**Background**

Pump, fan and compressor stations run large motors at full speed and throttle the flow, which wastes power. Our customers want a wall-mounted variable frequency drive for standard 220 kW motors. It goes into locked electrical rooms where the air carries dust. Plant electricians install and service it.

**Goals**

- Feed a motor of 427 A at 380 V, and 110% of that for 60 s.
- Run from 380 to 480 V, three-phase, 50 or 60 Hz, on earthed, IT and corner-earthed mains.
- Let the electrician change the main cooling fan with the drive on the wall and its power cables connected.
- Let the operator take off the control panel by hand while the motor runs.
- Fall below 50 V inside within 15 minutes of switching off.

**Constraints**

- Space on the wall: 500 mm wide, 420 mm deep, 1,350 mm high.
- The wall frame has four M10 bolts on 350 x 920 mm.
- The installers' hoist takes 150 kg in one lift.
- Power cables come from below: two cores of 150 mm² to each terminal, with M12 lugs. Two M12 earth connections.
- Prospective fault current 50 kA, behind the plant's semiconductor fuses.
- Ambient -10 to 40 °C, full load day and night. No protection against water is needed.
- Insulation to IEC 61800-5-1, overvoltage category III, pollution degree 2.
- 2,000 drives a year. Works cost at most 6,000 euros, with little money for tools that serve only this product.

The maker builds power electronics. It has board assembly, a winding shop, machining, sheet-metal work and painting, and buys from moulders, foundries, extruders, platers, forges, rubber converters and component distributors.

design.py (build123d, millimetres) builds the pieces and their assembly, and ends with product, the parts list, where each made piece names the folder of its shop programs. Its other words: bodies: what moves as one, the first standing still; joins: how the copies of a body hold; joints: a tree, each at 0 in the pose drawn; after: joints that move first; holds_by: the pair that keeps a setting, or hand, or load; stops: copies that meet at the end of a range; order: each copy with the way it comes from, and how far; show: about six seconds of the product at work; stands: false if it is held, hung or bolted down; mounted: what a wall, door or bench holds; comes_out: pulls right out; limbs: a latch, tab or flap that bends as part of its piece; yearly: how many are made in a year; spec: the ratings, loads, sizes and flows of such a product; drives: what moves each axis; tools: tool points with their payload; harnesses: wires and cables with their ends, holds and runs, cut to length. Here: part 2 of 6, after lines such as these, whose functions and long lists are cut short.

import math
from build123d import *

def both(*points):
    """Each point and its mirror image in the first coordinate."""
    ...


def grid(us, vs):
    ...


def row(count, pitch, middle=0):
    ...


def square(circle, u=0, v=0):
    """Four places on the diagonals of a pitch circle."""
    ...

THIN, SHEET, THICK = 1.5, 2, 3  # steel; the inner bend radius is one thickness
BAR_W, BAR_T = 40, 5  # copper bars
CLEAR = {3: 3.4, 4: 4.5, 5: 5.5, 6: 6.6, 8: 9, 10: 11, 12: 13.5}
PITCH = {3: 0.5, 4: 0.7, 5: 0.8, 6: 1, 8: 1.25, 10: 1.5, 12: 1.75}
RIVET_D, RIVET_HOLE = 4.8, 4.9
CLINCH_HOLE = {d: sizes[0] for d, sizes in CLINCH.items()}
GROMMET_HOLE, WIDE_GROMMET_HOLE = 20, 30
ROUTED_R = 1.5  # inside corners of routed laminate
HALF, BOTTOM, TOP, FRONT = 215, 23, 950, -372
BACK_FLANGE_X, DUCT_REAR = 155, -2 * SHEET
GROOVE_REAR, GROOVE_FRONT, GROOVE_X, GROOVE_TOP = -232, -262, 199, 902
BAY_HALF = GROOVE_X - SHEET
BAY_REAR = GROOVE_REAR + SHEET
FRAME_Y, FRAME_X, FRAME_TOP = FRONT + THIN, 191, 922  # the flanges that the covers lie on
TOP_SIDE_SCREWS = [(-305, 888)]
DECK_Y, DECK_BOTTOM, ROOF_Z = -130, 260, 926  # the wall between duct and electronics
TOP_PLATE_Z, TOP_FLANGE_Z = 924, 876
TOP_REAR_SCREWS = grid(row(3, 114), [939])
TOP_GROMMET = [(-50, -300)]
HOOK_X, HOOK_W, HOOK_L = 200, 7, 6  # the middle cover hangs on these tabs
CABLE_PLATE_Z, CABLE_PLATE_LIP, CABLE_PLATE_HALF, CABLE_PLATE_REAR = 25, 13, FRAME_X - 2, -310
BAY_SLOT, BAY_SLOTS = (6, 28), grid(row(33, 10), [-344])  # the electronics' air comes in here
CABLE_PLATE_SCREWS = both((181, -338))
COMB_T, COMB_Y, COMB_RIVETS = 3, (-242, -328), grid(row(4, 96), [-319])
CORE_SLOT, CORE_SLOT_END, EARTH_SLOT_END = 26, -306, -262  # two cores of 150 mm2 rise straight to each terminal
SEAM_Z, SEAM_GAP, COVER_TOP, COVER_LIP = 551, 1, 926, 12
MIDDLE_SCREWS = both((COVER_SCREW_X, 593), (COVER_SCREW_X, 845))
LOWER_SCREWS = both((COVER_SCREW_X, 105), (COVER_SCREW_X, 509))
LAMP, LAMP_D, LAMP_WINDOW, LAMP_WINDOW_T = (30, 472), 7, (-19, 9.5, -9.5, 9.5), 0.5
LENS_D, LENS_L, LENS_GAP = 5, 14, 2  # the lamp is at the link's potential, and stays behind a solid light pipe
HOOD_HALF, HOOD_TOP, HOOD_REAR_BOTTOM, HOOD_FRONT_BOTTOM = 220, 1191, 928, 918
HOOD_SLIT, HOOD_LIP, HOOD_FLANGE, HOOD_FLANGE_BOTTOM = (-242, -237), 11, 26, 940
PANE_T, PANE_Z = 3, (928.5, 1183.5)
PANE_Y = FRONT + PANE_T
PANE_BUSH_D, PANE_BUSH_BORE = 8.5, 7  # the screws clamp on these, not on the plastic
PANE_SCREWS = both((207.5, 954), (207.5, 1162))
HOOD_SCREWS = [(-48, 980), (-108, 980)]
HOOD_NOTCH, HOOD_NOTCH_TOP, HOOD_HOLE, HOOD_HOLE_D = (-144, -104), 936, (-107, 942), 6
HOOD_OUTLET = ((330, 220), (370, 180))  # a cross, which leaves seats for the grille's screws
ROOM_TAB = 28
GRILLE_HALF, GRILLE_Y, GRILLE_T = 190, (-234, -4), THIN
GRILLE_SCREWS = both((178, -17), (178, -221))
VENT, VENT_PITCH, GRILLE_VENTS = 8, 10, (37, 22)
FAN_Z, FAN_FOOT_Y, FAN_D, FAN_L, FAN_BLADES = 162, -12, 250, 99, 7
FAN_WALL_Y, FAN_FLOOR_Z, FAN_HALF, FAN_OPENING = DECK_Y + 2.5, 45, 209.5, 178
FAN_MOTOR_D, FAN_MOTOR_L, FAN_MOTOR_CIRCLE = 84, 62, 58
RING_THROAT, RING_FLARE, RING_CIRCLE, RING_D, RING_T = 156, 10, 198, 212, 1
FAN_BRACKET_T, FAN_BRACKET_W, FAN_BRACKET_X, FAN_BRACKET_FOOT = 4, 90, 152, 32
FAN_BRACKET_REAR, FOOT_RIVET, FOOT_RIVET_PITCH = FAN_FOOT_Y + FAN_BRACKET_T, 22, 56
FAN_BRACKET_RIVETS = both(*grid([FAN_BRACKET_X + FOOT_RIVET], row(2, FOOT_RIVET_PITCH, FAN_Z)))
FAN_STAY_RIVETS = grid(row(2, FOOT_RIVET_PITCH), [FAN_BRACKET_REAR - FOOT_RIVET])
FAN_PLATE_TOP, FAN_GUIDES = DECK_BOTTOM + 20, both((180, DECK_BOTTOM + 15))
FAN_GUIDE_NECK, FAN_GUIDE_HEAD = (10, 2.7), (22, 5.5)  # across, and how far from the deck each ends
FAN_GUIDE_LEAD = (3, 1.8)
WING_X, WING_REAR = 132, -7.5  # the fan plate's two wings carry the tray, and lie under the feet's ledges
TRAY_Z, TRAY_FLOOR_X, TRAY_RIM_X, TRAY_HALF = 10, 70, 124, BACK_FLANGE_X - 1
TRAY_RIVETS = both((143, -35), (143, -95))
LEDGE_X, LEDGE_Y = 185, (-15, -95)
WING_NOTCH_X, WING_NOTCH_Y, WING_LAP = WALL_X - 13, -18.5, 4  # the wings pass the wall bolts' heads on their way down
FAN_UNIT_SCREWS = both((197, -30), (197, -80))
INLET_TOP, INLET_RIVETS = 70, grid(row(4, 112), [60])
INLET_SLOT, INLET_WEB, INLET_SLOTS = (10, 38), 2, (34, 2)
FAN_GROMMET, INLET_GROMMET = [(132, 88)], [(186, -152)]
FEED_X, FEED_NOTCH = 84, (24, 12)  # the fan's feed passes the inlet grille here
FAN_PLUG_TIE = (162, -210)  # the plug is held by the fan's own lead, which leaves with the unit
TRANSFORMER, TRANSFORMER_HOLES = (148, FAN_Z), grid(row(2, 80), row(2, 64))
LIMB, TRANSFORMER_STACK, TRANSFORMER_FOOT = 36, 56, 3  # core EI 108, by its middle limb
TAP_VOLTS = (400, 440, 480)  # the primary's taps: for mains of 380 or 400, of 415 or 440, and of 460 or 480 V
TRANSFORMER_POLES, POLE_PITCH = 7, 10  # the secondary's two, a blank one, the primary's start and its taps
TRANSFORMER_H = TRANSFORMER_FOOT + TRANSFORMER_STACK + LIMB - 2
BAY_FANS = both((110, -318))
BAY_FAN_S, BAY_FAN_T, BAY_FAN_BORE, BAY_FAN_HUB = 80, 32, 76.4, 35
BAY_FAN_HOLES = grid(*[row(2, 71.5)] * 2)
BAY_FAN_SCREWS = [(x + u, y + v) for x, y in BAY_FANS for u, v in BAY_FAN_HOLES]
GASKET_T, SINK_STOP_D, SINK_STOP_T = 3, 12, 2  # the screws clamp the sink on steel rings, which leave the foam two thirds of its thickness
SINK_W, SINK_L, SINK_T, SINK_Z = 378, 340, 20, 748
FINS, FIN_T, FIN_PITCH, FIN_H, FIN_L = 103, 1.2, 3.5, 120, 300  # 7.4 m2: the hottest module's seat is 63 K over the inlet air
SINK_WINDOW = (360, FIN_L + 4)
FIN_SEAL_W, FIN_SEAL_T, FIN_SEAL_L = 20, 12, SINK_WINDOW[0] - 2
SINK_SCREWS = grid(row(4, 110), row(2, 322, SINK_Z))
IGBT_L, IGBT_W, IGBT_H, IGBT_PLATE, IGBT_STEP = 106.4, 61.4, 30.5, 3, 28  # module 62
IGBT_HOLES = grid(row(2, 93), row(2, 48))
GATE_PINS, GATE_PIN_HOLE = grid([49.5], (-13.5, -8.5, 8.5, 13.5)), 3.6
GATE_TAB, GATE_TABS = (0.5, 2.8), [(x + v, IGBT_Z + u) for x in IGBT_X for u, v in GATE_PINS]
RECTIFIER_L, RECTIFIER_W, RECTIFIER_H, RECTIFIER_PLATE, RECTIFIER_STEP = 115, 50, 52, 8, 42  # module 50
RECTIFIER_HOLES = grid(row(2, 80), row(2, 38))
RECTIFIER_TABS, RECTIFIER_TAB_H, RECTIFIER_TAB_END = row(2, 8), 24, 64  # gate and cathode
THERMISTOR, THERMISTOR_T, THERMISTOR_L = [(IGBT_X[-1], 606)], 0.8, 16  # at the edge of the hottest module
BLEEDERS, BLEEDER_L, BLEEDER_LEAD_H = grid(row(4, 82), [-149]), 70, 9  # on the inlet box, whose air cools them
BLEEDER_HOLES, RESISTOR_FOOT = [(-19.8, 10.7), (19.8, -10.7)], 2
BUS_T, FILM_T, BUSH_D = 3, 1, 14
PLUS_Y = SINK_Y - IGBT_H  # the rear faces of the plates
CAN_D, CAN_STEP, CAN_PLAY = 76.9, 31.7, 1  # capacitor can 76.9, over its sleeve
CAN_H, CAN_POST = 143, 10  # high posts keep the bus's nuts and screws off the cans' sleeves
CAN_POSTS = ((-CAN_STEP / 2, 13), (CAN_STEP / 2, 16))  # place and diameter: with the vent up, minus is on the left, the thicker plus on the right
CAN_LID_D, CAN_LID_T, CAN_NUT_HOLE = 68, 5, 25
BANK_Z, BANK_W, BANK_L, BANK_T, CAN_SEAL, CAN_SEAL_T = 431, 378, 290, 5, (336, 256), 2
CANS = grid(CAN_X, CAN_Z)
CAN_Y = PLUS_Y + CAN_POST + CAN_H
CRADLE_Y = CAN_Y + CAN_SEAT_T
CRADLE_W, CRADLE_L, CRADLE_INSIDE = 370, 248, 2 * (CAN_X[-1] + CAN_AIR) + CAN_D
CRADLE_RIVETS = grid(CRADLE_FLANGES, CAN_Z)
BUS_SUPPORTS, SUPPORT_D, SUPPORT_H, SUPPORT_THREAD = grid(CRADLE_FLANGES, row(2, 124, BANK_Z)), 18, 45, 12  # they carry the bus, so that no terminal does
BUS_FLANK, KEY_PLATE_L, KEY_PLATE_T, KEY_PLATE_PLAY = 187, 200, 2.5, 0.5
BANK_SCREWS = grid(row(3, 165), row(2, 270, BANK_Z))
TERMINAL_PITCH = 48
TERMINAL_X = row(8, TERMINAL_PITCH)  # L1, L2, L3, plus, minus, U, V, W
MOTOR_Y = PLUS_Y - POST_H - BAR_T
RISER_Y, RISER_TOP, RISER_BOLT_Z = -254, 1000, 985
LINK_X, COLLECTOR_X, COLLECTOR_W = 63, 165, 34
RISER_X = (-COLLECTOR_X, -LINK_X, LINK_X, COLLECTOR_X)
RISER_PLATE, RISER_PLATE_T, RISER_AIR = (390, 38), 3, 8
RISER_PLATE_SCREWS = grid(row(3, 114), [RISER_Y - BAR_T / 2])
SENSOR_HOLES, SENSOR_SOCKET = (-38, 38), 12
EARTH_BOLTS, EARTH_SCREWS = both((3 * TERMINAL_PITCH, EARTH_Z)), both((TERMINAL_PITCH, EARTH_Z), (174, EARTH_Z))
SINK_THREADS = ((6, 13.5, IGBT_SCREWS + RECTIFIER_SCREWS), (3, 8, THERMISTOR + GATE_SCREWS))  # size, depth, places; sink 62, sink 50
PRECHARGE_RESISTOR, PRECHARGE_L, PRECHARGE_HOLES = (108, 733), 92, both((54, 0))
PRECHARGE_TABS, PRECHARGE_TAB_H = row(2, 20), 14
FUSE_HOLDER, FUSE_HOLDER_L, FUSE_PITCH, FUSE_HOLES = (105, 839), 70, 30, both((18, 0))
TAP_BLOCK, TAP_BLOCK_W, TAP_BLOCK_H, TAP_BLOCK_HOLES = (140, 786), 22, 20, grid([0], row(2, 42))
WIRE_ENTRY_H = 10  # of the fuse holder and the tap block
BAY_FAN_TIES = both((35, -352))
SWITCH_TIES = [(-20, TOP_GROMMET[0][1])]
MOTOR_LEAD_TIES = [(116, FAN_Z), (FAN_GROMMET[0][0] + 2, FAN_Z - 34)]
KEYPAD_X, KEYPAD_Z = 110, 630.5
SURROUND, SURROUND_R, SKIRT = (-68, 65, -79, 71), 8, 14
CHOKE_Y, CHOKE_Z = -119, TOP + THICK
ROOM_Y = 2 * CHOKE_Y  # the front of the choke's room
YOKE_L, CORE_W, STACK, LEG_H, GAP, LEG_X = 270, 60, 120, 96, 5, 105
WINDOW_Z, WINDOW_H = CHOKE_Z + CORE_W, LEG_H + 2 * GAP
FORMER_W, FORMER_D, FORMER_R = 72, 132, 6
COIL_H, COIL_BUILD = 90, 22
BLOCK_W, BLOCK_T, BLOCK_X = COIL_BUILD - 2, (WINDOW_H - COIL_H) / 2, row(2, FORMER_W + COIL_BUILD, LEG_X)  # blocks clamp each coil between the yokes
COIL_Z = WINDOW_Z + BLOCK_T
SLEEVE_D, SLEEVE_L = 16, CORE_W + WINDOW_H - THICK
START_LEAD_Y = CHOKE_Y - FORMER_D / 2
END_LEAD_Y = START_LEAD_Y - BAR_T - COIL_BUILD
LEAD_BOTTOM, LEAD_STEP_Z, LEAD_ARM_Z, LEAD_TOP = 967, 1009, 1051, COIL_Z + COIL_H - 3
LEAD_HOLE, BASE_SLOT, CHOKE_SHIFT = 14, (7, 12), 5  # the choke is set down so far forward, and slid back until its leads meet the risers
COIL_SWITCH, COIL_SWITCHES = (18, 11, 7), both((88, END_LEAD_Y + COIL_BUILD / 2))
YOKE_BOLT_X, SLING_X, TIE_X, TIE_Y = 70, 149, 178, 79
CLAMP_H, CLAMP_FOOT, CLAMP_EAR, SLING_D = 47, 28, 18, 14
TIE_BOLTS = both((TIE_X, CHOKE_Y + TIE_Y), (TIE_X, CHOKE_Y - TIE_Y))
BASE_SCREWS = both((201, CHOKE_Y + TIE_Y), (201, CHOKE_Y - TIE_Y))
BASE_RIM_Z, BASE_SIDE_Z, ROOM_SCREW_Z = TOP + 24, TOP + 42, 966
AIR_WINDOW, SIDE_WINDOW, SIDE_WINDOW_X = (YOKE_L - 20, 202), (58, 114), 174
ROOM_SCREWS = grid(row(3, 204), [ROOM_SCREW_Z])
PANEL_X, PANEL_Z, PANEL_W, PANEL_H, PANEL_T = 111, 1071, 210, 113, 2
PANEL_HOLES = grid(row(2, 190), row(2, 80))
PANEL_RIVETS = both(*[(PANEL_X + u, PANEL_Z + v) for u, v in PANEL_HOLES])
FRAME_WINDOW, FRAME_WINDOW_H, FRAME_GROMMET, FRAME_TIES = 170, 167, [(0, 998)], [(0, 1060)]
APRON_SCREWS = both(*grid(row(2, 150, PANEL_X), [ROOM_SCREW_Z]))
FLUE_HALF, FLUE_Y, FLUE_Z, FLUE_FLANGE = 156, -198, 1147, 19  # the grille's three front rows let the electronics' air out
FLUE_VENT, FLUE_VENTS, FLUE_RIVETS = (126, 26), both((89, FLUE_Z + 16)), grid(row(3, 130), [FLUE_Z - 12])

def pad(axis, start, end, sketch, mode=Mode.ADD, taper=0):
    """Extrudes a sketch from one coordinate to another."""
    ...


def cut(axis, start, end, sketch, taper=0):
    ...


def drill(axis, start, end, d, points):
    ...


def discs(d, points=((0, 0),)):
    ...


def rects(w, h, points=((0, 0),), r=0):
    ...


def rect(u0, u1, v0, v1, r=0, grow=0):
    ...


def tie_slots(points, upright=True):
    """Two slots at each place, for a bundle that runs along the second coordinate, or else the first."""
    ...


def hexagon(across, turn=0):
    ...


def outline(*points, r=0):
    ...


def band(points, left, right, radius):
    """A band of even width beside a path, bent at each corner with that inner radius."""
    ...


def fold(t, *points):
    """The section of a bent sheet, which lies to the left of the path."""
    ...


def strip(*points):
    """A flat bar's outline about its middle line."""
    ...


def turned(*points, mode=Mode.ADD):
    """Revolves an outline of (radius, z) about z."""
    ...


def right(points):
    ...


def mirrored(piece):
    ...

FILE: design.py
def make_top_plate():
    under, web, side = TOP_PLATE_Z - THIN, BAY_HALF - 0.5, HALF - THIN
    with BuildPart() as part:
        pad("X", -web, web, fold(THIN, (FRAME_Y + THIN, under), (BAY_REAR, under), (BAY_REAR, TOP - 3)))
        pad("Z", under, TOP_PLATE_Z, rect(4 - side, side - 4, FRAME_Y + THIN, GROOVE_FRONT - 4))
        pad("Y", GROOVE_FRONT - 4, FRAME_Y + 5, fold(THIN, (side, TOP_FLANGE_Z), (side, TOP_PLATE_Z), (-side, TOP_PLATE_Z), (-side, TOP_FLANGE_Z)))
        pad("Z", under, TOP_PLATE_Z, rects(HOOK_W, 2 * HOOK_L, both((HOOK_X, FRAME_Y + THIN)), 2))
        pad("Z", under, TOP_PLATE_Z, rect(-HALF, HALF, GROOVE_FRONT - 1, GROOVE_REAR - 2, 2))  # roofs the grooves, so that no finger gets up into the hood
        cut("Z", under, TOP_PLATE_Z, rects(BAR_W + 2 * RISER_AIR, BAR_T + 2 * RISER_AIR, grid(RISER_X, [RISER_Y - BAR_T / 2]), 3))
        drill("Z", under, TOP_PLATE_Z, BAY_FAN_BORE, BAY_FANS)
        drill("Z", under, TOP_PLATE_Z, CLEAR[5], BAY_FAN_SCREWS)
        drill("Z", under, TOP_PLATE_Z, CLINCH_HOLE[4], RISER_PLATE_SCREWS)
        drill("Z", under, TOP_PLATE_Z, GROMMET_HOLE, TOP_GROMMET)
        cut("Z", under, TOP_PLATE_Z, tie_slots(BAY_FAN_TIES + SWITCH_TIES, upright=False))
        drill("X", -side, side, CLINCH_HOLE[4], TOP_SIDE_SCREWS)
        drill("Y", BAY_REAR, BAY_REAR - THIN, CLEAR[4], TOP_REAR_SCREWS)
    return part.part


def make_cable_plate():  # it slides out forward with its comb, and leaves the bay open below for the power cables
    top, front = CABLE_PLATE_Z + SHEET, FRAME_Y + THIN
    with BuildPart() as part:
        pad("X", -CABLE_PLATE_HALF, CABLE_PLATE_HALF, fold(SHEET, (front, CABLE_PLATE_Z + CABLE_PLATE_LIP), (front, CABLE_PLATE_Z), (CABLE_PLATE_REAR, CABLE_PLATE_Z)))
        drill("Z", CABLE_PLATE_Z, top, CLINCH_HOLE[5], CABLE_PLATE_SCREWS)
        drill("Z", CABLE_PLATE_Z, top, RIVET_HOLE, COMB_RIVETS)
        cut("Z", CABLE_PLATE_Z, top, rects(*BAY_SLOT, BAY_SLOTS))
    return part.part


def make_cable_comb():  # its teeth go between the connected cores and keep hands out; the cables are cleated to the wall below
    under, top, (tips, _) = CABLE_PLATE_Z + SHEET, CABLE_PLATE_Z + SHEET + COMB_T, COMB_Y
    with BuildPart() as part:
        pad("Z", under, top, rect(-CABLE_PLATE_HALF, CABLE_PLATE_HALF, *COMB_Y, 3))
        cut("Z", under, top, rects(CORE_SLOT, 2 * (tips - CORE_SLOT_END), grid(TERMINAL_X[1:-1], [tips]), 10))
        cut("Z", under, top, rects(2 * CORE_SLOT, 2 * (tips - CORE_SLOT_END), both((TERMINAL_X[-1] + CORE_SLOT / 2, tips)), 10))
        cut("Z", under, top, rects(TERMINAL_PITCH, 2 * (tips - EARTH_SLOT_END), [(x, tips) for x, _ in EARTH_BOLTS]))
        fillet(part.edges().filter_by(Axis.Z).filter_by_position(Axis.Y, EARTH_SLOT_END - 1, tips + 1), 6)
        drill("Z", under, top, RIVET_HOLE, COMB_RIVETS)
    return part.part


# ---- Covers
def cover_lip(x0, x1, z, way):
    """A stiffening lip at a cover's upper (way 1) or lower edge."""
    path = [(FRONT + COVER_LIP, z), (FRONT, z), (FRONT, z - way * 10)]
    cut("Y", FRONT, FRAME_Y, rect(x0 - THIN, x1 + THIN, z - way * 4, z + way * 4))  # a relief at each end
    pad("X", x0, x1, fold(THIN, *path[::way]))


def make_middle_cover():
    bottom, lip = SEAM_Z + SEAM_GAP / 2, FRAME_X - 2
    with BuildPart() as part:
        pad("Y", FRONT, FRAME_Y, rect(-HALF, HALF, bottom, COVER_TOP + 1, 2))
        cover_lip(-lip, lip, COVER_TOP, 1)
        cover_lip(-lip, KEYPAD_X + SURROUND[0] - 12, bottom, -1)
        cut("Y", FRONT, FRAME_Y, rect(KEYPAD_X + SURROUND[0], KEYPAD_X + SURROUND[1], bottom - 20, KEYPAD_Z + SURROUND[3], SURROUND_R, grow=1))
        cut("Y", FRONT, FRAME_Y, rects(HOOK_W + 1, THIN + 1, both((HOOK_X, TOP_PLATE_Z - THIN / 2))))
        drill("Y", FRONT, FRAME_Y, CLEAR[6], MIDDLE_SCREWS)
    return part.part


def make_lower_cover():
    top, lip = SEAM_Z - SEAM_GAP / 2, FRAME_X - 2
    with BuildPart() as part:
        pad("Y", FRONT, FRAME_Y, rect(-HALF, HALF, BOTTOM, top, 2))
        cover_lip(-lip, lip, top, 1)
        cover_lip(-lip, lip, BOTTOM, -1)
        drill("Y", FRONT, FRAME_Y, LENS_D + 0.3, [LAMP])
        drill("Y", FRONT, FRAME_Y, CLEAR[6], LOWER_SCREWS)
    return part.part


def make_lamp_window():
    with BuildPart() as part:
        pad("Z", 0, LAMP_WINDOW_T, rect(*LAMP_WINDOW, 1))
        cut("Z", 0, LAMP_WINDOW_T, discs(LAMP_D))
    return part.part


def make_lamp_lens():
    with BuildPart() as part:
        pad("Z", 0, 1, discs(LAMP_D - 0.4))
        pad("Z", 0, -LENS_L, discs(LENS_D))
    return part.part


def make_lens_retainer():  # pushed onto the light pipe behind the cover
    with BuildPart() as part:
        pad("Z", 0, 3, discs(2 * LENS_D))
        cut("Z", 0, 3, discs(LENS_D))
    return part.part


# ---- Hood
def make_hood():
    under, web, lip = HOOD_TOP - THIN, HOOD_HALF - 2 * THIN - 0.5, HOOD_TOP - HOOD_LIP
    with BuildPart() as part:
        pad("Y", 0, PANE_Y + 4, fold(THIN, (HOOD_HALF, HOOD_FRONT_BOTTOM), (HOOD_HALF, HOOD_TOP), (0, HOOD_TOP)))
        pad("X", 0, web, fold(THIN, (PANE_Y + 10, HOOD_TOP), (FRONT - THIN, HOOD_TOP), (FRONT - THIN, lip)))
        pad("Y", FRONT, FRONT - THIN, rect(0, HOOD_HALF, lip, HOOD_TOP - 3.5))
        pad("Z", HOOD_FLANGE_BOTTOM, HOOD_TOP - 5, fold(THIN, (HOOD_HALF - HOOD_FLANGE, PANE_Y), (HOOD_HALF, PANE_Y), (HOOD_HALF, PANE_Y + 10)))
        cut("X", HALF, HOOD_HALF, rect(*HOOD_SLIT, HOOD_FRONT_BOTTOM, HOOD_TOP))
        cut("X", HALF, HOOD_HALF, rect(HOOD_SLIT[1], 0, HOOD_FRONT_BOTTOM, HOOD_REAR_BOTTOM))
        cut("X", HALF, HOOD_HALF, rect(PANE_Y, PANE_Y + 9, HOOD_FRONT_BOTTOM, HOOD_FLANGE_BOTTOM))
        cut("X", HALF, HOOD_HALF, rect(*HOOD_NOTCH, HOOD_FRONT_BOTTOM, HOOD_NOTCH_TOP, 7))  # clears the lifting eye
        drill("X", HALF, HOOD_HALF, HOOD_HOLE_D, [HOOD_HOLE])
        drill("X", HALF, HOOD_HALF, CLEAR[4], HOOD_SCREWS)
        drill("Y", PANE_Y, PANE_Y + THIN, CLINCH_HOLE[6], right(PANE_SCREWS))
        mirror(about=Plane.YZ)
        for arm in HOOD_OUTLET:
            cut("Z", under, HOOD_TOP, rects(*arm, [(0, CHOKE_Y)]))
        drill("Z", under, HOOD_TOP, CLEAR[5], GRILLE_SCREWS)
    return part.part


def make_grille():
    screws = [(x, y - CHOKE_Y) for x, y in GRILLE_SCREWS]
    vents = [at for at in grid(*(row(count, VENT_PITCH) for count in GRILLE_VENTS)) if min(math.dist(at, screw) for screw in screws) > 12]
    rim, vent, hole = (sketch.wire() for sketch in (rects(2 * GRILLE_HALF, GRILLE_Y[1] - GRILLE_Y[0]), rects(VENT, VENT), discs(CLEAR[5])))
    blank = Face(rim, [Pos(*at) * vent for at in vents] + [Pos(*at) * hole for at in screws])
    with BuildPart() as part:
        pad("Z", 0, GRILLE_T, blank)
    return part.part


def make_hood_front():
    with BuildPart() as part:
        pad("Y", FRONT, PANE_Y, rect(-HOOD_HALF, HOOD_HALF, *PANE_Z, 2))
        drill("Y", FRONT, PANE_Y, PANE_BUSH_D, PANE_SCREWS)
    return part.part


def make_pane_bush():  # a rolled ring that springs open in its hole; without its slit
    with BuildPart() as part:
        pad("Z", 0, PANE_T, discs(PANE_BUSH_D))
        cut("Z", 0, PANE_T, discs(PANE_BUSH_BORE))
    return part.part


def room_wall(y, way):
    """A wall of the choke's room with its outer face at y, and two tabs under the hood that point that way."""
    under = HOOD_TOP - THIN
    pad("Y", y, y + way * THIN, rect(2 - HOOD_HALF, HOOD_HALF - 2, CHOKE_Z, under - 4, 2))
    for x, _ in GRILLE_SCREWS[:2]:
        pad("X", *row(2, ROOM_TAB, x), fold(THIN, *[(y + way * ROOM_TAB, under), (y, under), (y, under - 10)][::way]))
    drill("Z", under - THIN, under, CLINCH_HOLE[5], GRILLE_SCREWS)
    drill("Y", y, y + way * THIN, CLEAR[4], ROOM_SCREWS)


def make_hood_back():
    with BuildPart() as part:
        room_wall(0, -1)
    return part.part


def make_choke_frame():
    with BuildPart() as part:
        room_wall(ROOM_Y, 1)
        cut("Y", ROOM_Y, ROOM_Y + THIN, rects(FRAME_WINDOW, 2 * FRAME_WINDOW_H, both((PANEL_X, CHOKE_Z)), 5))
        drill("Y", ROOM_Y, ROOM_Y + THIN, RIVET_HOLE, PANEL_RIVETS + FLUE_RIVETS)
        cut("Y", ROOM_Y, ROOM_Y + THIN, rects(*FLUE_VENT, FLUE_VENTS, 5))
        drill("Y", ROOM_Y, ROOM_Y + THIN, GROMMET_HOLE, FRAME_GROMMET)
        cut("Y", ROOM_Y, ROOM_Y + THIN, tie_slots(FRAME_TIES))
    return part.part


def make_choke_panel():
    with BuildPart() as part:
        pad("Z", 0, PANEL_T, rects(PANEL_W, PANEL_H, r=3))
        drill("Z", 0, PANEL_T, RIVET_HOLE, PANEL_HOLES)
    return part.part


def make_bay_flue():  # leads the bay fans' air to the grille, apart from the main fan's
    foot, top, web = ROOM_Y + 2 * THIN, HOOD_TOP - THIN - 0.5, FLUE_HALF - 2 * THIN - 0.5
    flank = [(FLUE_HALF, ROOM_Y + THIN + 0.5), (FLUE_HALF, FLUE_Y)]
    with BuildPart() as part:
        pad("X", -web, web, fold(THIN, (foot, FLUE_Z - FLUE_FLANGE), (foot, FLUE_Z), (FLUE_Y, FLUE_Z), (FLUE_Y, top)))
        pad("Z", FLUE_Z + 4, top, fold(THIN, *flank, *[(-x, y) for x, y in flank[::-1]]))
        drill("Y", foot, foot - THIN, RIVET_HOLE, FLUE_RIVETS)
    return part.part


# ---- Choke
def make_choke_base():
    side, front = HOOD_HALF - THIN, ROOM_Y + THIN
    with BuildPart() as part:
        pad("X", 7.5 - side, side - 7.5, fold(THICK, (front, BASE_RIM_Z), (front, TOP), (-THIN, TOP), (-THIN, BASE_RIM_Z)))
        pad("Y", -9, ROOM_Y + 9, fold(THICK, (-side, BASE_SIDE_Z), (-side, TOP), (side, TOP), (side, BASE_SIDE_Z)))
        cut("Z", TOP, CHOKE_Z, rects(*AIR_WINDOW, [(0, CHOKE_Y)], 6))
        cut("Z", TOP, CHOKE_Z, rects(*SIDE_WINDOW, both((SIDE_WINDOW_X, CHOKE_Y)), 6))
        drill("Z", TOP, CHOKE_Z, CLINCH_HOLE[8], TIE_BOLTS)
        cut("Z", TOP, CHOKE_Z, rects(*BASE_SLOT, BASE_SCREWS, 3))
        drill("X", -side, side, CLINCH_HOLE[4], HOOD_SCREWS)
        drill("Y", 0, ROOM_Y, CLINCH_HOLE[4], ROOM_SCREWS)
        drill("Y", CHOKE_Y, ROOM_Y, CLINCH_HOLE[4], APRON_SCREWS)
    return part.part


def make_yoke():
    with BuildPart() as part:
        pad("Y", -STACK / 2, STACK / 2, rect(-YOKE_L / 2, YOKE_L / 2, 0, CORE_W))
        drill("Y", -STACK / 2, STACK / 2, CLEAR[8], both((YOKE_BOLT_X, CORE_W / 2)))
    return part.part


def make_core_leg():
    with BuildPart() as part:
        pad("Z", 0, LEG_H, rects(CORE_W, STACK))
    return part.part


def make_gap_shim():
    with BuildPart() as part:
        pad("Z", 0, GAP, rects(CORE_W, STACK))
    return part.part


def make_yoke_clamp():
    face, end, toe = -STACK / 2, TIE_X + CLAMP_FOOT / 2, -TIE_Y - CLAMP_FOOT / 2
    with BuildPart() as part:
        pad("X", -end, end, fold(THICK, (toe, 0), (face, 0), (face, CLAMP_H)))
        cut("Y", face, toe, rect(CLAMP_FOOT - end, end - CLAMP_FOOT, 0, 8))  # lets the air by
        pad("Y", face, face - THICK, rects(CLAMP_EAR, CORE_W, both((SLING_X, CORE_W / 2)), 2))  # bears on the outer coil blocks
        drill("Y", face, face - THICK, CLEAR[8], both((YOKE_BOLT_X, CORE_W / 2)))
        drill("Y", face, face - THICK, SLING_D, both((SLING_X, CORE_W / 2)))  # for a sling's shackles
        drill("Z", 0, THICK, CLEAR[8], both((TIE_X, -TIE_Y)))
    return part.part


def make_tie_sleeve():
    with BuildPart() as part:
        pad("Z", 0, SLEEVE_L, discs(SLEEVE_D))
        cut("Z", 0, SLEEVE_L, discs(CLEAR[8]))
    return part.part


def make_coil_former():
    with BuildPart() as part:
        pad("Z", 0, WINDOW_H, rects(FORMER_W, FORMER_D, r=FORMER_R))
        cut("Z", 0, WINDOW_H, rects(CORE_W + 1, STACK + 1, r=0.5))
    return part.part


def make_coil():
    eye = (-FORMER_W / 2, FORMER_W / 2, -FORMER_D / 2 - BAR_T, FORMER_D / 2, FORMER_R)  # round the former and the start lead
    with BuildPart() as part:
        pad("Z", 0, COIL_H, rect(*eye, grow=COIL_BUILD))
        cut("Z", 0, COIL_H, rect(*eye))
    return part.part


def make_coil_block():
    with BuildPart() as part:
        pad("Z", 0, BLOCK_T, rects(BLOCK_W, FORMER_D))
    return part.part


def make_coil_switch():  # bound onto the coil's hot end before it is varnished
    long, wide, high = COIL_SWITCH
    with BuildPart() as part:
        pad("Z", 0, high, rects(long, wide, r=3))
        fillet(part.edges().group_by(Axis.Z)[-1], 1.5)
    return part.part


def lead_section(y, top):
    """From the pad on the riser, back under the coil and up."""
    return fold(BAR_T, (RISER_Y - BAR_T, LEAD_BOTTOM), (RISER_Y - BAR_T, LEAD_STEP_Z), (y, LEAD_STEP_Z), (y, top))


def make_right_start_lead():
    half, middle = BAR_W / 2, (START_LEAD_Y + RISER_Y) / 2 - BAR_T
    with BuildPart() as part:
        pad("X", LINK_X - half, LEG_X + half, lead_section(START_LEAD_Y, LEAD_TOP))
        cut("Z", LEAD_BOTTOM, LEAD_TOP, rect(0, LEG_X - half, middle + half, CHOKE_Y, BAR_T))
        cut("Z", LEAD_BOTTOM, LEAD_TOP, rect(LINK_X + half, HALF, FRONT, middle - half, BAR_T))
        drill("Y", RISER_Y - BAR_T, RISER_Y - 2 * BAR_T, LEAD_HOLE, [(LINK_X, RISER_BOLT_Z)])
    return part.part


def make_left_start_lead():
    return mirrored(make_right_start_lead())


def make_right_end_lead():
    with BuildPart() as part:
        pad("X", *row(2, BAR_W, COLLECTOR_X), lead_section(END_LEAD_Y, COIL_Z))
        pad("Y", END_LEAD_Y, END_LEAD_Y - BAR_T, strip((COLLECTOR_X, COIL_Z), (COLLECTOR_X, LEAD_ARM_Z), (LEG_X, LEAD_ARM_Z), (LEG_X, LEAD_TOP)))
        drill("Y", RISER_Y - BAR_T, RISER_Y - 2 * BAR_T, LEAD_HOLE, [(COLLECTOR_X, RISER_BOLT_Z)])
    return part.part


def make_left_end_lead():
    return mirrored(make_right_end_lead())


def make_choke_apron():  # braces the leads, and keeps the duct's air out of the hood's front
    face, half = ROOM_Y + THIN, BAR_W / 2 + ROUTED_R
    with BuildPart() as part:
        pad("Y", face, face - PANEL_T, rect(*row(2, FRAME_WINDOW - 1, PANEL_X), CHOKE_Z, LEAD_STEP_Z + BAR_T, 1))
        for first, last in ((LINK_X, LEG_X), (COLLECTOR_X, COLLECTOR_X)):
            cut("Y", face, face - PANEL_T, rect(first - half, last + half, LEAD_STEP_Z, COIL_Z, ROUTED_R))
        drill("Y", face, face - PANEL_T, CLEAR[4], right(APRON_SCREWS))
    return part.part


# ---- Fan unit
def make_fan_plate():
    rear, top, root = FAN_WALL_Y + SHEET, FAN_FLOOR_Z + SHEET, FAN_FLOOR_Z + 3 * SHEET
    apron = [(WING_X - SHEET, FAN_Z), (WING_X - SHEET, top), (TRAY_FLOOR_X + SHEET, TRAY_Z - SHEET)]  # shuts the tray's front
    with BuildPart() as part:
        pad("X", -FAN_HALF, FAN_HALF, fold(SHEET, (FAN_WALL_Y, FAN_PLATE_TOP), (FAN_WALL_Y, FAN_FLOOR_Z), (WING_REAR, FAN_FLOOR_Z)))
        cut("Y", FAN_WALL_Y, WING_REAR, rect(-WING_X, WING_X, FAN_FLOOR_Z, root))
        pad("Y", FAN_WALL_Y, rear, outline(*apron, *[(-x, z) for x, z in apron[::-1]]))
        drill("Y", FAN_WALL_Y, rear, FAN_OPENING, [(0, FAN_Z)])
        drill("Y", FAN_WALL_Y, rear, CLINCH_HOLE[4], square(RING_CIRCLE, 0, FAN_Z))
        cut("Y", FAN_WALL_Y, rear, rects(FAN_GUIDE_NECK[0] + 2, 24, [(x, FAN_PLATE_TOP) for x, _ in FAN_GUIDES], 5))
        drill("Y", FAN_WALL_Y, rear, RIVET_HOLE, FAN_BRACKET_RIVETS + INLET_RIVETS)
        drill("Y", FAN_WALL_Y, rear, GROMMET_HOLE, FAN_GROMMET)
        cut("Z", FAN_FLOOR_Z, top, rects(2 * THICK, 10 - 2 * LEDGE_Y[1], both((FAN_HALF, 0)), 1))  # clears the ledges' bends
        cut("Z", FAN_FLOOR_Z, top, rects(2 * (FAN_HALF - WING_NOTCH_X), -2 * WING_NOTCH_Y, both((FAN_HALF, 0)), 3))
        drill("Z", FAN_FLOOR_Z, top, CLEAR[5], FAN_UNIT_SCREWS)
        drill("Z", FAN_FLOOR_Z, top, RIVET_HOLE, TRAY_RIVETS)
    return part.part


def make_fan_tray():  # leads the air from under the impeller out to both sides
    rim, front = FAN_FLOOR_Z + SHEET, FAN_WALL_Y + SHEET
    flank = [(TRAY_FLOOR_X, TRAY_Z), (TRAY_RIM_X, rim), (TRAY_HALF, rim)]
    with BuildPart() as part:
        pad("Y", front, DUCT_REAR - 0.5, fold(THIN, *[(-x, z) for x, z in flank[::-1]], *flank))
        cut("Z", rim, rim + THIN, rects(2 * (TRAY_HALF - WING_X + 1), 2 * SHEET + 1, both((TRAY_HALF, front))))  # clears the wings' bends
        drill("Z", rim, rim + THIN, RIVET_HOLE, TRAY_RIVETS)
        drill("Z", TRAY_Z, TRAY_Z + THIN, RIVET_HOLE, FAN_STAY_RIVETS)
    return part.part


def make_fan_bracket():  # two legs stand on the fan plate; a stay on the tray keeps it from swaying
    t, wall, floor = FAN_BRACKET_T, FAN_WALL_Y + SHEET, TRAY_Z + THIN
    leg, end = FAN_BRACKET_X, FAN_BRACKET_X + FAN_BRACKET_FOOT
    with BuildPart() as part:
        pad("Z", *row(2, FAN_BRACKET_W, FAN_Z), fold(t, (-end, wall), (-leg, wall), (-leg, FAN_FOOT_Y), (leg, FAN_FOOT_Y), (leg, wall), (end, wall)))
        pad("X", *row(2, FAN_BRACKET_W), fold(t, (FAN_BRACKET_REAR - FAN_BRACKET_FOOT, floor), (FAN_BRACKET_REAR, floor), (FAN_BRACKET_REAR, FAN_Z)))
        drill("Y", wall, wall + t, RIVET_HOLE, FAN_BRACKET_RIVETS)
        drill("Z", floor, floor + t, RIVET_HOLE, FAN_STAY_RIVETS)
        drill("Y", FAN_FOOT_Y, FAN_BRACKET_REAR, CLEAR[4], square(FAN_MOTOR_CIRCLE, 0, FAN_Z))
        for at, upright in zip(MOTOR_LEAD_TIES, (False, True)):
            cut("Y", FAN_FOOT_Y, FAN_BRACKET_REAR, tie_slots([at], upright))
    return part.part


def make_fan_guide():  # the fan plate's upper edge slides under its head
    (neck, throat), (head, high), (lead, rise) = FAN_GUIDE_NECK, FAN_GUIDE_HEAD, FAN_GUIDE_LEAD
    with BuildPart() as part:
        turned((0, 0), (neck / 2, 0), (neck / 2, throat), (head / 2 - lead, throat), (head / 2, throat + rise), (head / 2, high), (0, high))
        cut("Z", 0, high, discs(RIVET_HOLE))
    return part.part


def make_inlet_grille():
    front = BAY_REAR + 8
    xs, ys = (row(count, size + INLET_WEB, middle) for count, size, middle in zip(INLET_SLOTS, INLET_SLOT, (0, (front + FAN_WALL_Y) / 2)))
    (lead_x, _), (first, second) = INLET_GROMMET[0], ys
    slots = [(x, y) for y, kept in ((first, FEED_X), (second, lead_x)) for x in xs if abs(x - kept) > GROMMET_HOLE and (x, y) != (FAN_PLUG_TIE[0], first)]
    with BuildPart() as part:
        pad("X", -FAN_HALF, FAN_HALF, fold(THIN, (front, FAN_FLOOR_Z + 13), (front, FAN_FLOOR_Z), (FAN_WALL_Y, FAN_FLOOR_Z), (FAN_WALL_Y, INLET_TOP)))
        cut("Z", FAN_FLOOR_Z, FAN_FLOOR_Z + THIN, rects(*INLET_SLOT, slots))
        cut("Z", FAN_FLOOR_Z, FAN_FLOOR_Z + THIN, tie_slots([FAN_PLUG_TIE], upright=False))
        cut("Z", FAN_FLOOR_Z, INLET_TOP, rects(FEED_NOTCH[0], 2 * FEED_NOTCH[1], [(FEED_X, front)], 4))
        drill("Z", FAN_FLOOR_Z, FAN_FLOOR_Z + THIN, GROMMET_HOLE, INLET_GROMMET)
        drill("Y", FAN_WALL_Y, FAN_WALL_Y - THIN, RIVET_HOLE, INLET_RIVETS)
    return part.part


def make_fan_motor():
    r = FAN_MOTOR_D / 2
    with BuildPart() as part:
        turned((0, 0), (r, 0), (r, 10), (r + 6, 12), (r + 6, 18), (r, 18), (r, FAN_MOTOR_L), (0, FAN_MOTOR_L))
        pad("Z", FAN_MOTOR_L, FAN_MOTOR_L + 5, discs(12))  # the shaft, in two ball bearings
        drill("Z", 0, 8, 4, square(FAN_MOTOR_CIRCLE))
    return part.part


def make_fan_impeller():
    rim, back, shroud, wall = FAN_D / 2, 26, 88, 2
    mouth, bore, crown = RING_THROAT / 2 + 3, FAN_MOTOR_D / 2 + 2, FAN_MOTOR_L + 2
    camber = [Vector(radius, 0).rotate(Axis.Z, -lag) for radius, lag in ((mouth + 4, 0), (mouth + 23, 23), (rim - 2, 43))]  # curved backward
    with BuildSketch() as blades:
        with PolarLocations(0, FAN_BLADES):
            SlotArc(Edge.make_three_point_arc(*camber), wall)
    with BuildPart() as part:
        turned((bore, 20), (bore + 6, 20), (bore + 6, crown), (bore, crown + 6), (0, crown + 6), (0, crown), (bore, crown))  # the rotor's bell
        cut("Z", crown, crown + 3.05, discs(12.1))
        turned((bore, back), (rim, back), (rim, back + wall), (bore, back + wall))
        turned((rim, shroud), (rim, shroud + wall), (mouth + 8, shroud + wall), (mouth + wall, shroud + 6), (mouth + wall, FAN_L), (mouth, FAN_L), (mouth, shroud + 5), (mouth + 7, shroud))
        pad("Z", back + 1, shroud + 1, blades.sketch)
    return part.part


def make_inlet_ring():
    depth = FAN_FOOT_Y - FAN_WALL_Y - SHEET - FAN_L + 2  # it reaches 2 into the impeller
    with BuildPart() as part:
        revolve(Plane.XZ * band([(RING_THROAT / 2, depth), (RING_THROAT / 2, 0), (RING_D / 2, 0)], RING_T, 0, RING_FLARE), Axis.Z)
        drill("Z", 0, RING_T, CLEAR[4], square(RING_CIRCLE))
    return part.part


def make_transformer_core():
    low = TRANSFORMER_FOOT + LIMB / 2
    with BuildPart() as part:
        pad("Z", 0, TRANSFORMER_FOOT, rects(3 * LIMB, 2.5 * LIMB, r=3))
        pad("Z", TRANSFORMER_FOOT, low, discs(10, TRANSFORMER_HOLES))
        pad("Z", low, low + TRANSFORMER_STACK, rects(3 * LIMB, 2.5 * LIMB))
        cut("Z", low, low + TRANSFORMER_STACK, rects(LIMB / 2, 1.5 * LIMB, both((0.75 * LIMB, 0))))
        drill("Z", 0, 10, 5, TRANSFORMER_HOLES)
    return part.part


def make_transformer_winding():  # from 20 % under to 10 % over a tap's voltage the fan gets 200 to 275 V
    low, half = TRANSFORMER_FOOT + LIMB / 2, 0.75 * LIMB - 0.5
    eye = (-LIMB / 2, LIMB / 2, low, low + TRANSFORMER_STACK)
    with BuildPart() as part:
        pad("Y", -half, half, rect(*eye, grow=LIMB / 2 - 2))
        cut("Y", -half, half, rect(*eye))
        pad("Z", TRANSFORMER_H - 12, TRANSFORMER_H, rect(*row(2, TRANSFORMER_POLES * POLE_PITCH), half - 4, LIMB + 2))  # terminal block
    return part.part


def make_bay_fan_frame():
    with BuildPart() as part:
        for z in (0, BAY_FAN_T - 4):
            pad("Z", z, z + 4, rects(BAY_FAN_S, BAY_FAN_S, r=3.5))
        pad("Z", 0, BAY_FAN_T, discs(BAY_FAN_S - 0.4))
        pad("Z", 0, BAY_FAN_T, discs(8, BAY_FAN_HOLES))  # closed corners
        cut("Z", 0, BAY_FAN_T, discs(BAY_FAN_BORE))
        pad("Z", 0, 3, discs(BAY_FAN_HUB))
        pad("Z", 0, 3, rects(BAY_FAN_BORE + 1, 4))
        pad("Z", 0, 3, rects(4, BAY_FAN_BORE + 1))
        drill("Z", 0, BAY_FAN_T, 4.3, BAY_FAN_HOLES)
    return part.part

def make_bay_fan_rotor():
    low, high, tip = 3.4, BAY_FAN_T - 0.5, BAY_FAN_BORE / 2 - 1
    with BuildPart() as blade:
        for radius, lean in ((BAY_FAN_HUB / 2 - 5, 52), (tip + 2, 36)):
            angle = math.radians(lean)
            with BuildSketch(Plane((radius, 0, (low + high) / 2), (0, math.cos(angle), math.sin(angle)), (1, 0, 0))):
                Rectangle(18 / math.sin(angle), 1.2)
        loft()
        pad("Z", low, high, discs(2 * tip), Mode.INTERSECT)
    with BuildPart() as part:
        pad("Z", low, high, discs(BAY_FAN_HUB))
        with PolarLocations(0, FAN_BLADES):
            add(blade.part)
    return part.part


# ---- Heat sink and semiconductors
def on_sink(points):
    return [(x, z - SINK_Z) for x, z in points]


def make_heat_sink():  # without the film of paste under the modules
    with BuildPart() as part:
        pad("Z", 0, -SINK_T, rects(SINK_W, SINK_L))
        drill("Z", 0, -SINK_T, CLEAR[6], on_sink(SINK_SCREWS))
        for d, depth, points in SINK_THREADS:
            drill("Z", 0, -depth, d, on_sink(points))
            drill("Z", 0, -depth - 3 * PITCH[d], d - PITCH[d], on_sink(points))
        pad("Z", -SINK_T, -SINK_T - FIN_H, rects(FIN_T, FIN_L, grid(row(FINS, FIN_PITCH), [0])))
    return part.part


def make_sink_gasket():
    with BuildPart() as part:
        pad("Z", 0, GASKET_T, rects(SINK_W, SINK_L, r=2))
        cut("Z", 0, GASKET_T, rects(*SINK_WINDOW, r=2))
        drill("Z", 0, GASKET_T, SINK_STOP_D - 0.5, on_sink(SINK_SCREWS))  # it grips the stops
    return part.part


def make_sink_stop():
    with BuildPart() as part:
        pad("Z", 0, SINK_STOP_T, discs(SINK_STOP_D))
        cut("Z", 0, SINK_STOP_T, discs(CLEAR[6]))
    return part.part


def make_fin_seal():  # the fins' tips squeeze it by a third, so that no air passes behind them
    with BuildPart() as part:
        pad("Z", 0, FIN_SEAL_L, rects(FIN_SEAL_W, FIN_SEAL_T))
    return part.part


def make_igbt_plate():
    with BuildPart() as part:
        pad("Z", 0, IGBT_PLATE, rects(IGBT_L, IGBT_W, r=3))
        drill("Z", 0, IGBT_PLATE, 6.4, IGBT_HOLES)
    return part.part


def make_igbt_case():
    terminals = grid(row(3, IGBT_STEP), [0])
    with BuildPart() as part:
        pad("Z", IGBT_PLATE, 22, rects(IGBT_L - 1, IGBT_W - 1))
        cut("Z", IGBT_PLATE, 22, rects(28, 28, [(u + math.copysign(7, u), v + math.copysign(7, v)) for u, v in IGBT_HOLES], 7))
        pad("Z", 22, IGBT_H - 1, rects(22, 30, terminals, 2))
        drill("Z", IGBT_H - 11, IGBT_H - 1, 6, terminals)
    return part.part


def make_igbt_terminals():
    terminals = grid(row(3, IGBT_STEP), [0])
    with BuildPart() as part:
        pad("Z", IGBT_H - 1, IGBT_H, rects(14, 16, terminals))
        drill("Z", IGBT_H - 1, IGBT_H, 6, terminals)
        pad("Z", 22, IGBT_H - 1, rects(*GATE_TAB, GATE_PINS))
    return part.part


def make_gate_receptacle():  # the tab slides between its two leaves as the sink grows; without the leaves' bow
    with BuildPart() as part:
        pad("Z", 0, 4, rects(GATE_PIN_HOLE + 0.6, 1.6))
        pad("Z", 0, 0.3, rects(GATE_PIN_HOLE + 0.6, 4.2))
        cut("Z", 0, 4, rects(GATE_PIN_HOLE, GATE_TAB[0]))
    return part.part


def make_rectifier_plate():
    with BuildPart() as part:
        pad("Z", 0, RECTIFIER_PLATE, rects(RECTIFIER_L, RECTIFIER_W, r=3))
        drill("Z", 0, RECTIFIER_PLATE, CLEAR[6], RECTIFIER_HOLES)
    return part.part


def make_rectifier_case():
    terminals = grid(row(3, RECTIFIER_STEP), [0])
    with BuildPart() as part:
        pad("Z", RECTIFIER_PLATE, 38, rects(RECTIFIER_L - 1, RECTIFIER_W - 1, r=3))
        cut("Z", RECTIFIER_PLATE, 38, rects(14, 25, [(u, v + math.copysign(6, v)) for u, v in RECTIFIER_HOLES], 6))
        pad("Z", 38, RECTIFIER_H - 3, rects(28, 24, terminals, 2))
        pad("X", RECTIFIER_L / 2 - 1, RECTIFIER_TAB_END, rects(2.8, 0.8, grid(RECTIFIER_TABS, [RECTIFIER_TAB_H])))
        drill("Z", RECTIFIER_H - 16, RECTIFIER_H - 3, 8, terminals)
    return part.part


def make_rectifier_terminals():
    terminals = grid(row(3, RECTIFIER_STEP), [0])
    with BuildPart() as part:
        pad("Z", RECTIFIER_H - 3, RECTIFIER_H, rects(24, 22, terminals))
        drill("Z", RECTIFIER_H - 3, RECTIFIER_H, 8, terminals)
    return part.part


def make_snubber():
    tabs = grid([0], row(2, IGBT_STEP))
    with BuildPart() as part:
        pad("Z", 0, 38, rect(9, 31, -21, 21, 2))
        pad("Z", 0, 1, discs(BUSH_D, tabs))
        pad("Z", 0, 1, rects(10, 12, [(5, v) for _, v in tabs]))
        drill("Z", 0, 1, CLEAR[6], tabs)
    return part.part


def make_thermistor():  # potted in the barrel of a ring lug
    with BuildPart() as part:
        pad("Z", 0, THERMISTOR_T, discs(7.2))
        pad("Z", 0, THERMISTOR_T, rect(-1.8, 1.8, 0, THERMISTOR_L))
        pad("Y", 7, THERMISTOR_L, discs(4.4, [(0, 2.5)]))
        cut("Z", 0, THERMISTOR_T, discs(CLEAR[3]))
    return part.part


def make_bleed_resistor():
    with BuildPart() as part:
        pad("X", -25, 25, rect(-7.5, 7.5, 0, 16, 2))
        pad("Z", 0, RESISTOR_FOOT, rects(50, 29))
        pad("X", -BLEEDER_L / 2, BLEEDER_L / 2, discs(2, [(0, BLEEDER_LEAD_H)]))
        drill("Z", 0, RESISTOR_FOOT, CLEAR[3], BLEEDER_HOLES)
    return part.part


def make_precharge_resistor():  # a charge of 4.7 kJ warms its ceramic by 60 K; on a shorted link it passes 150 C within a second, and throttles itself
    with BuildPart() as part:
        pad("X", -PRECHARGE_L / 2, PRECHARGE_L / 2, rect(-20, 20, 0, 30, 2))
        cut("X", -PRECHARGE_L / 2, PRECHARGE_L / 2, rects(4, 12, grid(row(5, 7), [30])))  # ribs
        pad("X", -PRECHARGE_L / 2, -PRECHARGE_L / 2 - 8, rects(6.3, 0.8, grid(PRECHARGE_TABS, [PRECHARGE_TAB_H])))  # tabs 6.3 x 0.8, DIN 46244
        pad("Z", 0, RESISTOR_FOOT, rects(122, 40, r=2))
        drill("Z", 0, RESISTOR_FOOT, CLEAR[4], PRECHARGE_HOLES)
    return part.part


def make_fuse_holder():  # two poles for fuses 10 x 38, under covers
    with BuildPart() as part:
        pad("Z", 0, RESISTOR_FOOT, rects(FUSE_HOLDER_L, FUSE_PITCH + 18, r=2))
        pad("Z", 0, 18, rects(FUSE_HOLDER_L, 18, grid([0], row(2, FUSE_PITCH)), 2))
        pad("Z", 18, 32, rects(46, 16, grid([0], row(2, FUSE_PITCH)), 2))
        drill("Z", 0, RESISTOR_FOOT, CLEAR[4], FUSE_HOLES)
    return part.part


def make_tap_block():  # the installer puts the wire from the fuse on the pole for the plant's mains
    poles = row(len(TAP_VOLTS), POLE_PITCH)
    with BuildPart() as part:
        pad("Z", 0, RESISTOR_FOOT, rects(TAP_BLOCK_W, 52, r=2))
        pad("Z", 0, TAP_BLOCK_H, rects(TAP_BLOCK_W, len(poles) * POLE_PITCH + 2))
        for side in (-1, 1):
            drill("X", side * TAP_BLOCK_W / 2, side * 2, 3.5, grid(poles, [WIRE_ENTRY_H]))
        drill("Z", TAP_BLOCK_H, TAP_BLOCK_H - 5, 5, grid(row(2, 11), poles))  # the clamping screws' wells
        drill("Z", 0, RESISTOR_FOOT, CLEAR[4], TAP_BLOCK_HOLES)
    return part.part


def make_current_sensor():
    window = MOTOR_Y - BAR_T / 2 - GROOVE_FRONT
    with BuildPart() as part:
        pad("Y", -12, 12, rect(-33, 33, 0, 56, 4))
        pad("Z", 0, 10, rects(86, 24, r=3))
        cut("Y", -12, 12, rects(BAR_W + 1, 11, [(0, window)]))  # CT window for a bar 40 x 5
        cut("Y", 5.5, 12, rects(10.8, 6.4, [(0, SENSOR_SOCKET)]))  # socket KK 4
        drill("Z", 0, 10, 4, grid(SENSOR_HOLES, [0]))
    return part.part


# ---- Capacitor bank and laminated bus
def make_capacitor_can():
    with BuildPart() as part:
        pad("Z", 0, CAN_H, discs(CAN_D))
        fillet(part.edges().filter_by(GeomType.CIRCLE), 2)
        pad("Z", 0, -16, discs(12))
        cut("Z", CAN_H - CAN_LID_T, CAN_H, discs(CAN_LID_D))
    return part.part


def make_capacitor_lid():
    with BuildPart() as part:
        pad("Z", CAN_H - CAN_LID_T, CAN_H, discs(CAN_LID_D))
        drill("Z", CAN_H - 2, CAN_H, 7, [(0, 20)])  # safety vent
    return part.part


def make_capacitor_terminals():
    with BuildPart() as part:
        for u, d in CAN_POSTS:
            pad("Z", CAN_H, CAN_H + CAN_POST, discs(d, [(u, 0)]))
        drill("Z", CAN_H, CAN_H + CAN_POST, 6, both((CAN_STEP / 2, 0)))
    return part.part


def make_can_nut():  # its collar keeps the stud off the cradle
    collar = CAN_NUT_HOLE / 2 - 0.2
    with BuildPart() as part:
        turned((0, -1.2), (collar, -1.2), (collar, 0), (17, 0), (17, 3), (0, 3))
        pad("Z", 3, 18, hexagon(19))
        cut("Z", -1.2, 16, discs(12))
    return part.part


def make_can_seat():  # the cans' bare bottoms are live; the nuts pull them hard onto it, with 4 N m on the bench
    with BuildPart() as part:
        pad("Y", CRADLE_Y, CAN_Y, rects(CRADLE_INSIDE - 2 * THIN, CRADLE_L + 3, [(0, BANK_Z)], 3))
        drill("Y", CRADLE_Y, CAN_Y, 12.5, CANS)
    return part.part


def make_key_plate():  # it goes on only when every can stands the right way round, and holds the posts in line while the nuts are tightened
    rear = PLUS_Y + KEY_PLATE_T
    with BuildPart() as part:
        pad("Y", rear, PLUS_Y, rects(2 * BUS_FLANK, KEY_PLATE_L, [(0, BANK_Z)], 3))
        for u, d in CAN_POSTS:
            drill("Y", rear, PLUS_Y, d + KEY_PLATE_PLAY, [(x + u, z) for x, z in CANS])
        drill("Y", rear, PLUS_Y, CLEAR[6], BUS_SUPPORTS)
    return part.part


def make_bus_support():
    with BuildPart() as part:
        pad("Z", 0, SUPPORT_H, hexagon(15))
        for end, way in ((0, 1), (SUPPORT_H, -1)):
            pad("Z", end, end + way * (SUPPORT_THREAD + 3), discs(SUPPORT_D))
            cut("Z", end, end + way * SUPPORT_THREAD, discs(6))
    return part.part


def make_can_cradle():
    end, leg, floor = CRADLE_W / 2, CRADLE_INSIDE / 2, CRADLE_Y
    with BuildPart() as part:
        pad("Z", BANK_Z - CRADLE_L / 2, BANK_Z + CRADLE_L / 2, fold(THIN, (-end, DECK_Y), (-leg, DECK_Y), (-leg, floor), (leg, floor), (leg, DECK_Y), (end, DECK_Y)))
        drill("Y", floor, floor + THIN, CAN_NUT_HOLE, CANS)
        drill("Y", DECK_Y, DECK_Y + THIN, RIVET_HOLE, CRADLE_RIVETS)
        drill("Y", DECK_Y, DECK_Y + THIN, CLEAR[6], BUS_SUPPORTS)
    return part.part


def make_can_plate():  # of laminate: the cans' sleeves don't count as insulation
    face = DECK_Y - BANK_T
    with BuildPart() as part:
        pad("Y", DECK_Y, face, rects(BANK_W, BANK_L, [(0, BANK_Z)], 3))
        drill("Y", DECK_Y, face, CAN_D + CAN_PLAY, CANS)
        drill("Y", DECK_Y, face, RIVET_HOLE, CRADLE_RIVETS)
        drill("Y", DECK_Y, face, CLEAR[6], BANK_SCREWS + BUS_SUPPORTS)
    return part.part


def make_can_seal():
    rear = DECK_Y - BANK_T
    with BuildPart() as part:
        pad("Y", rear, rear - CAN_SEAL_T, rects(*CAN_SEAL, [(0, BANK_Z)], 20))
        drill("Y", rear, rear - CAN_SEAL_T, CAN_D - 2, CANS)  # it grips the cans
    return part.part
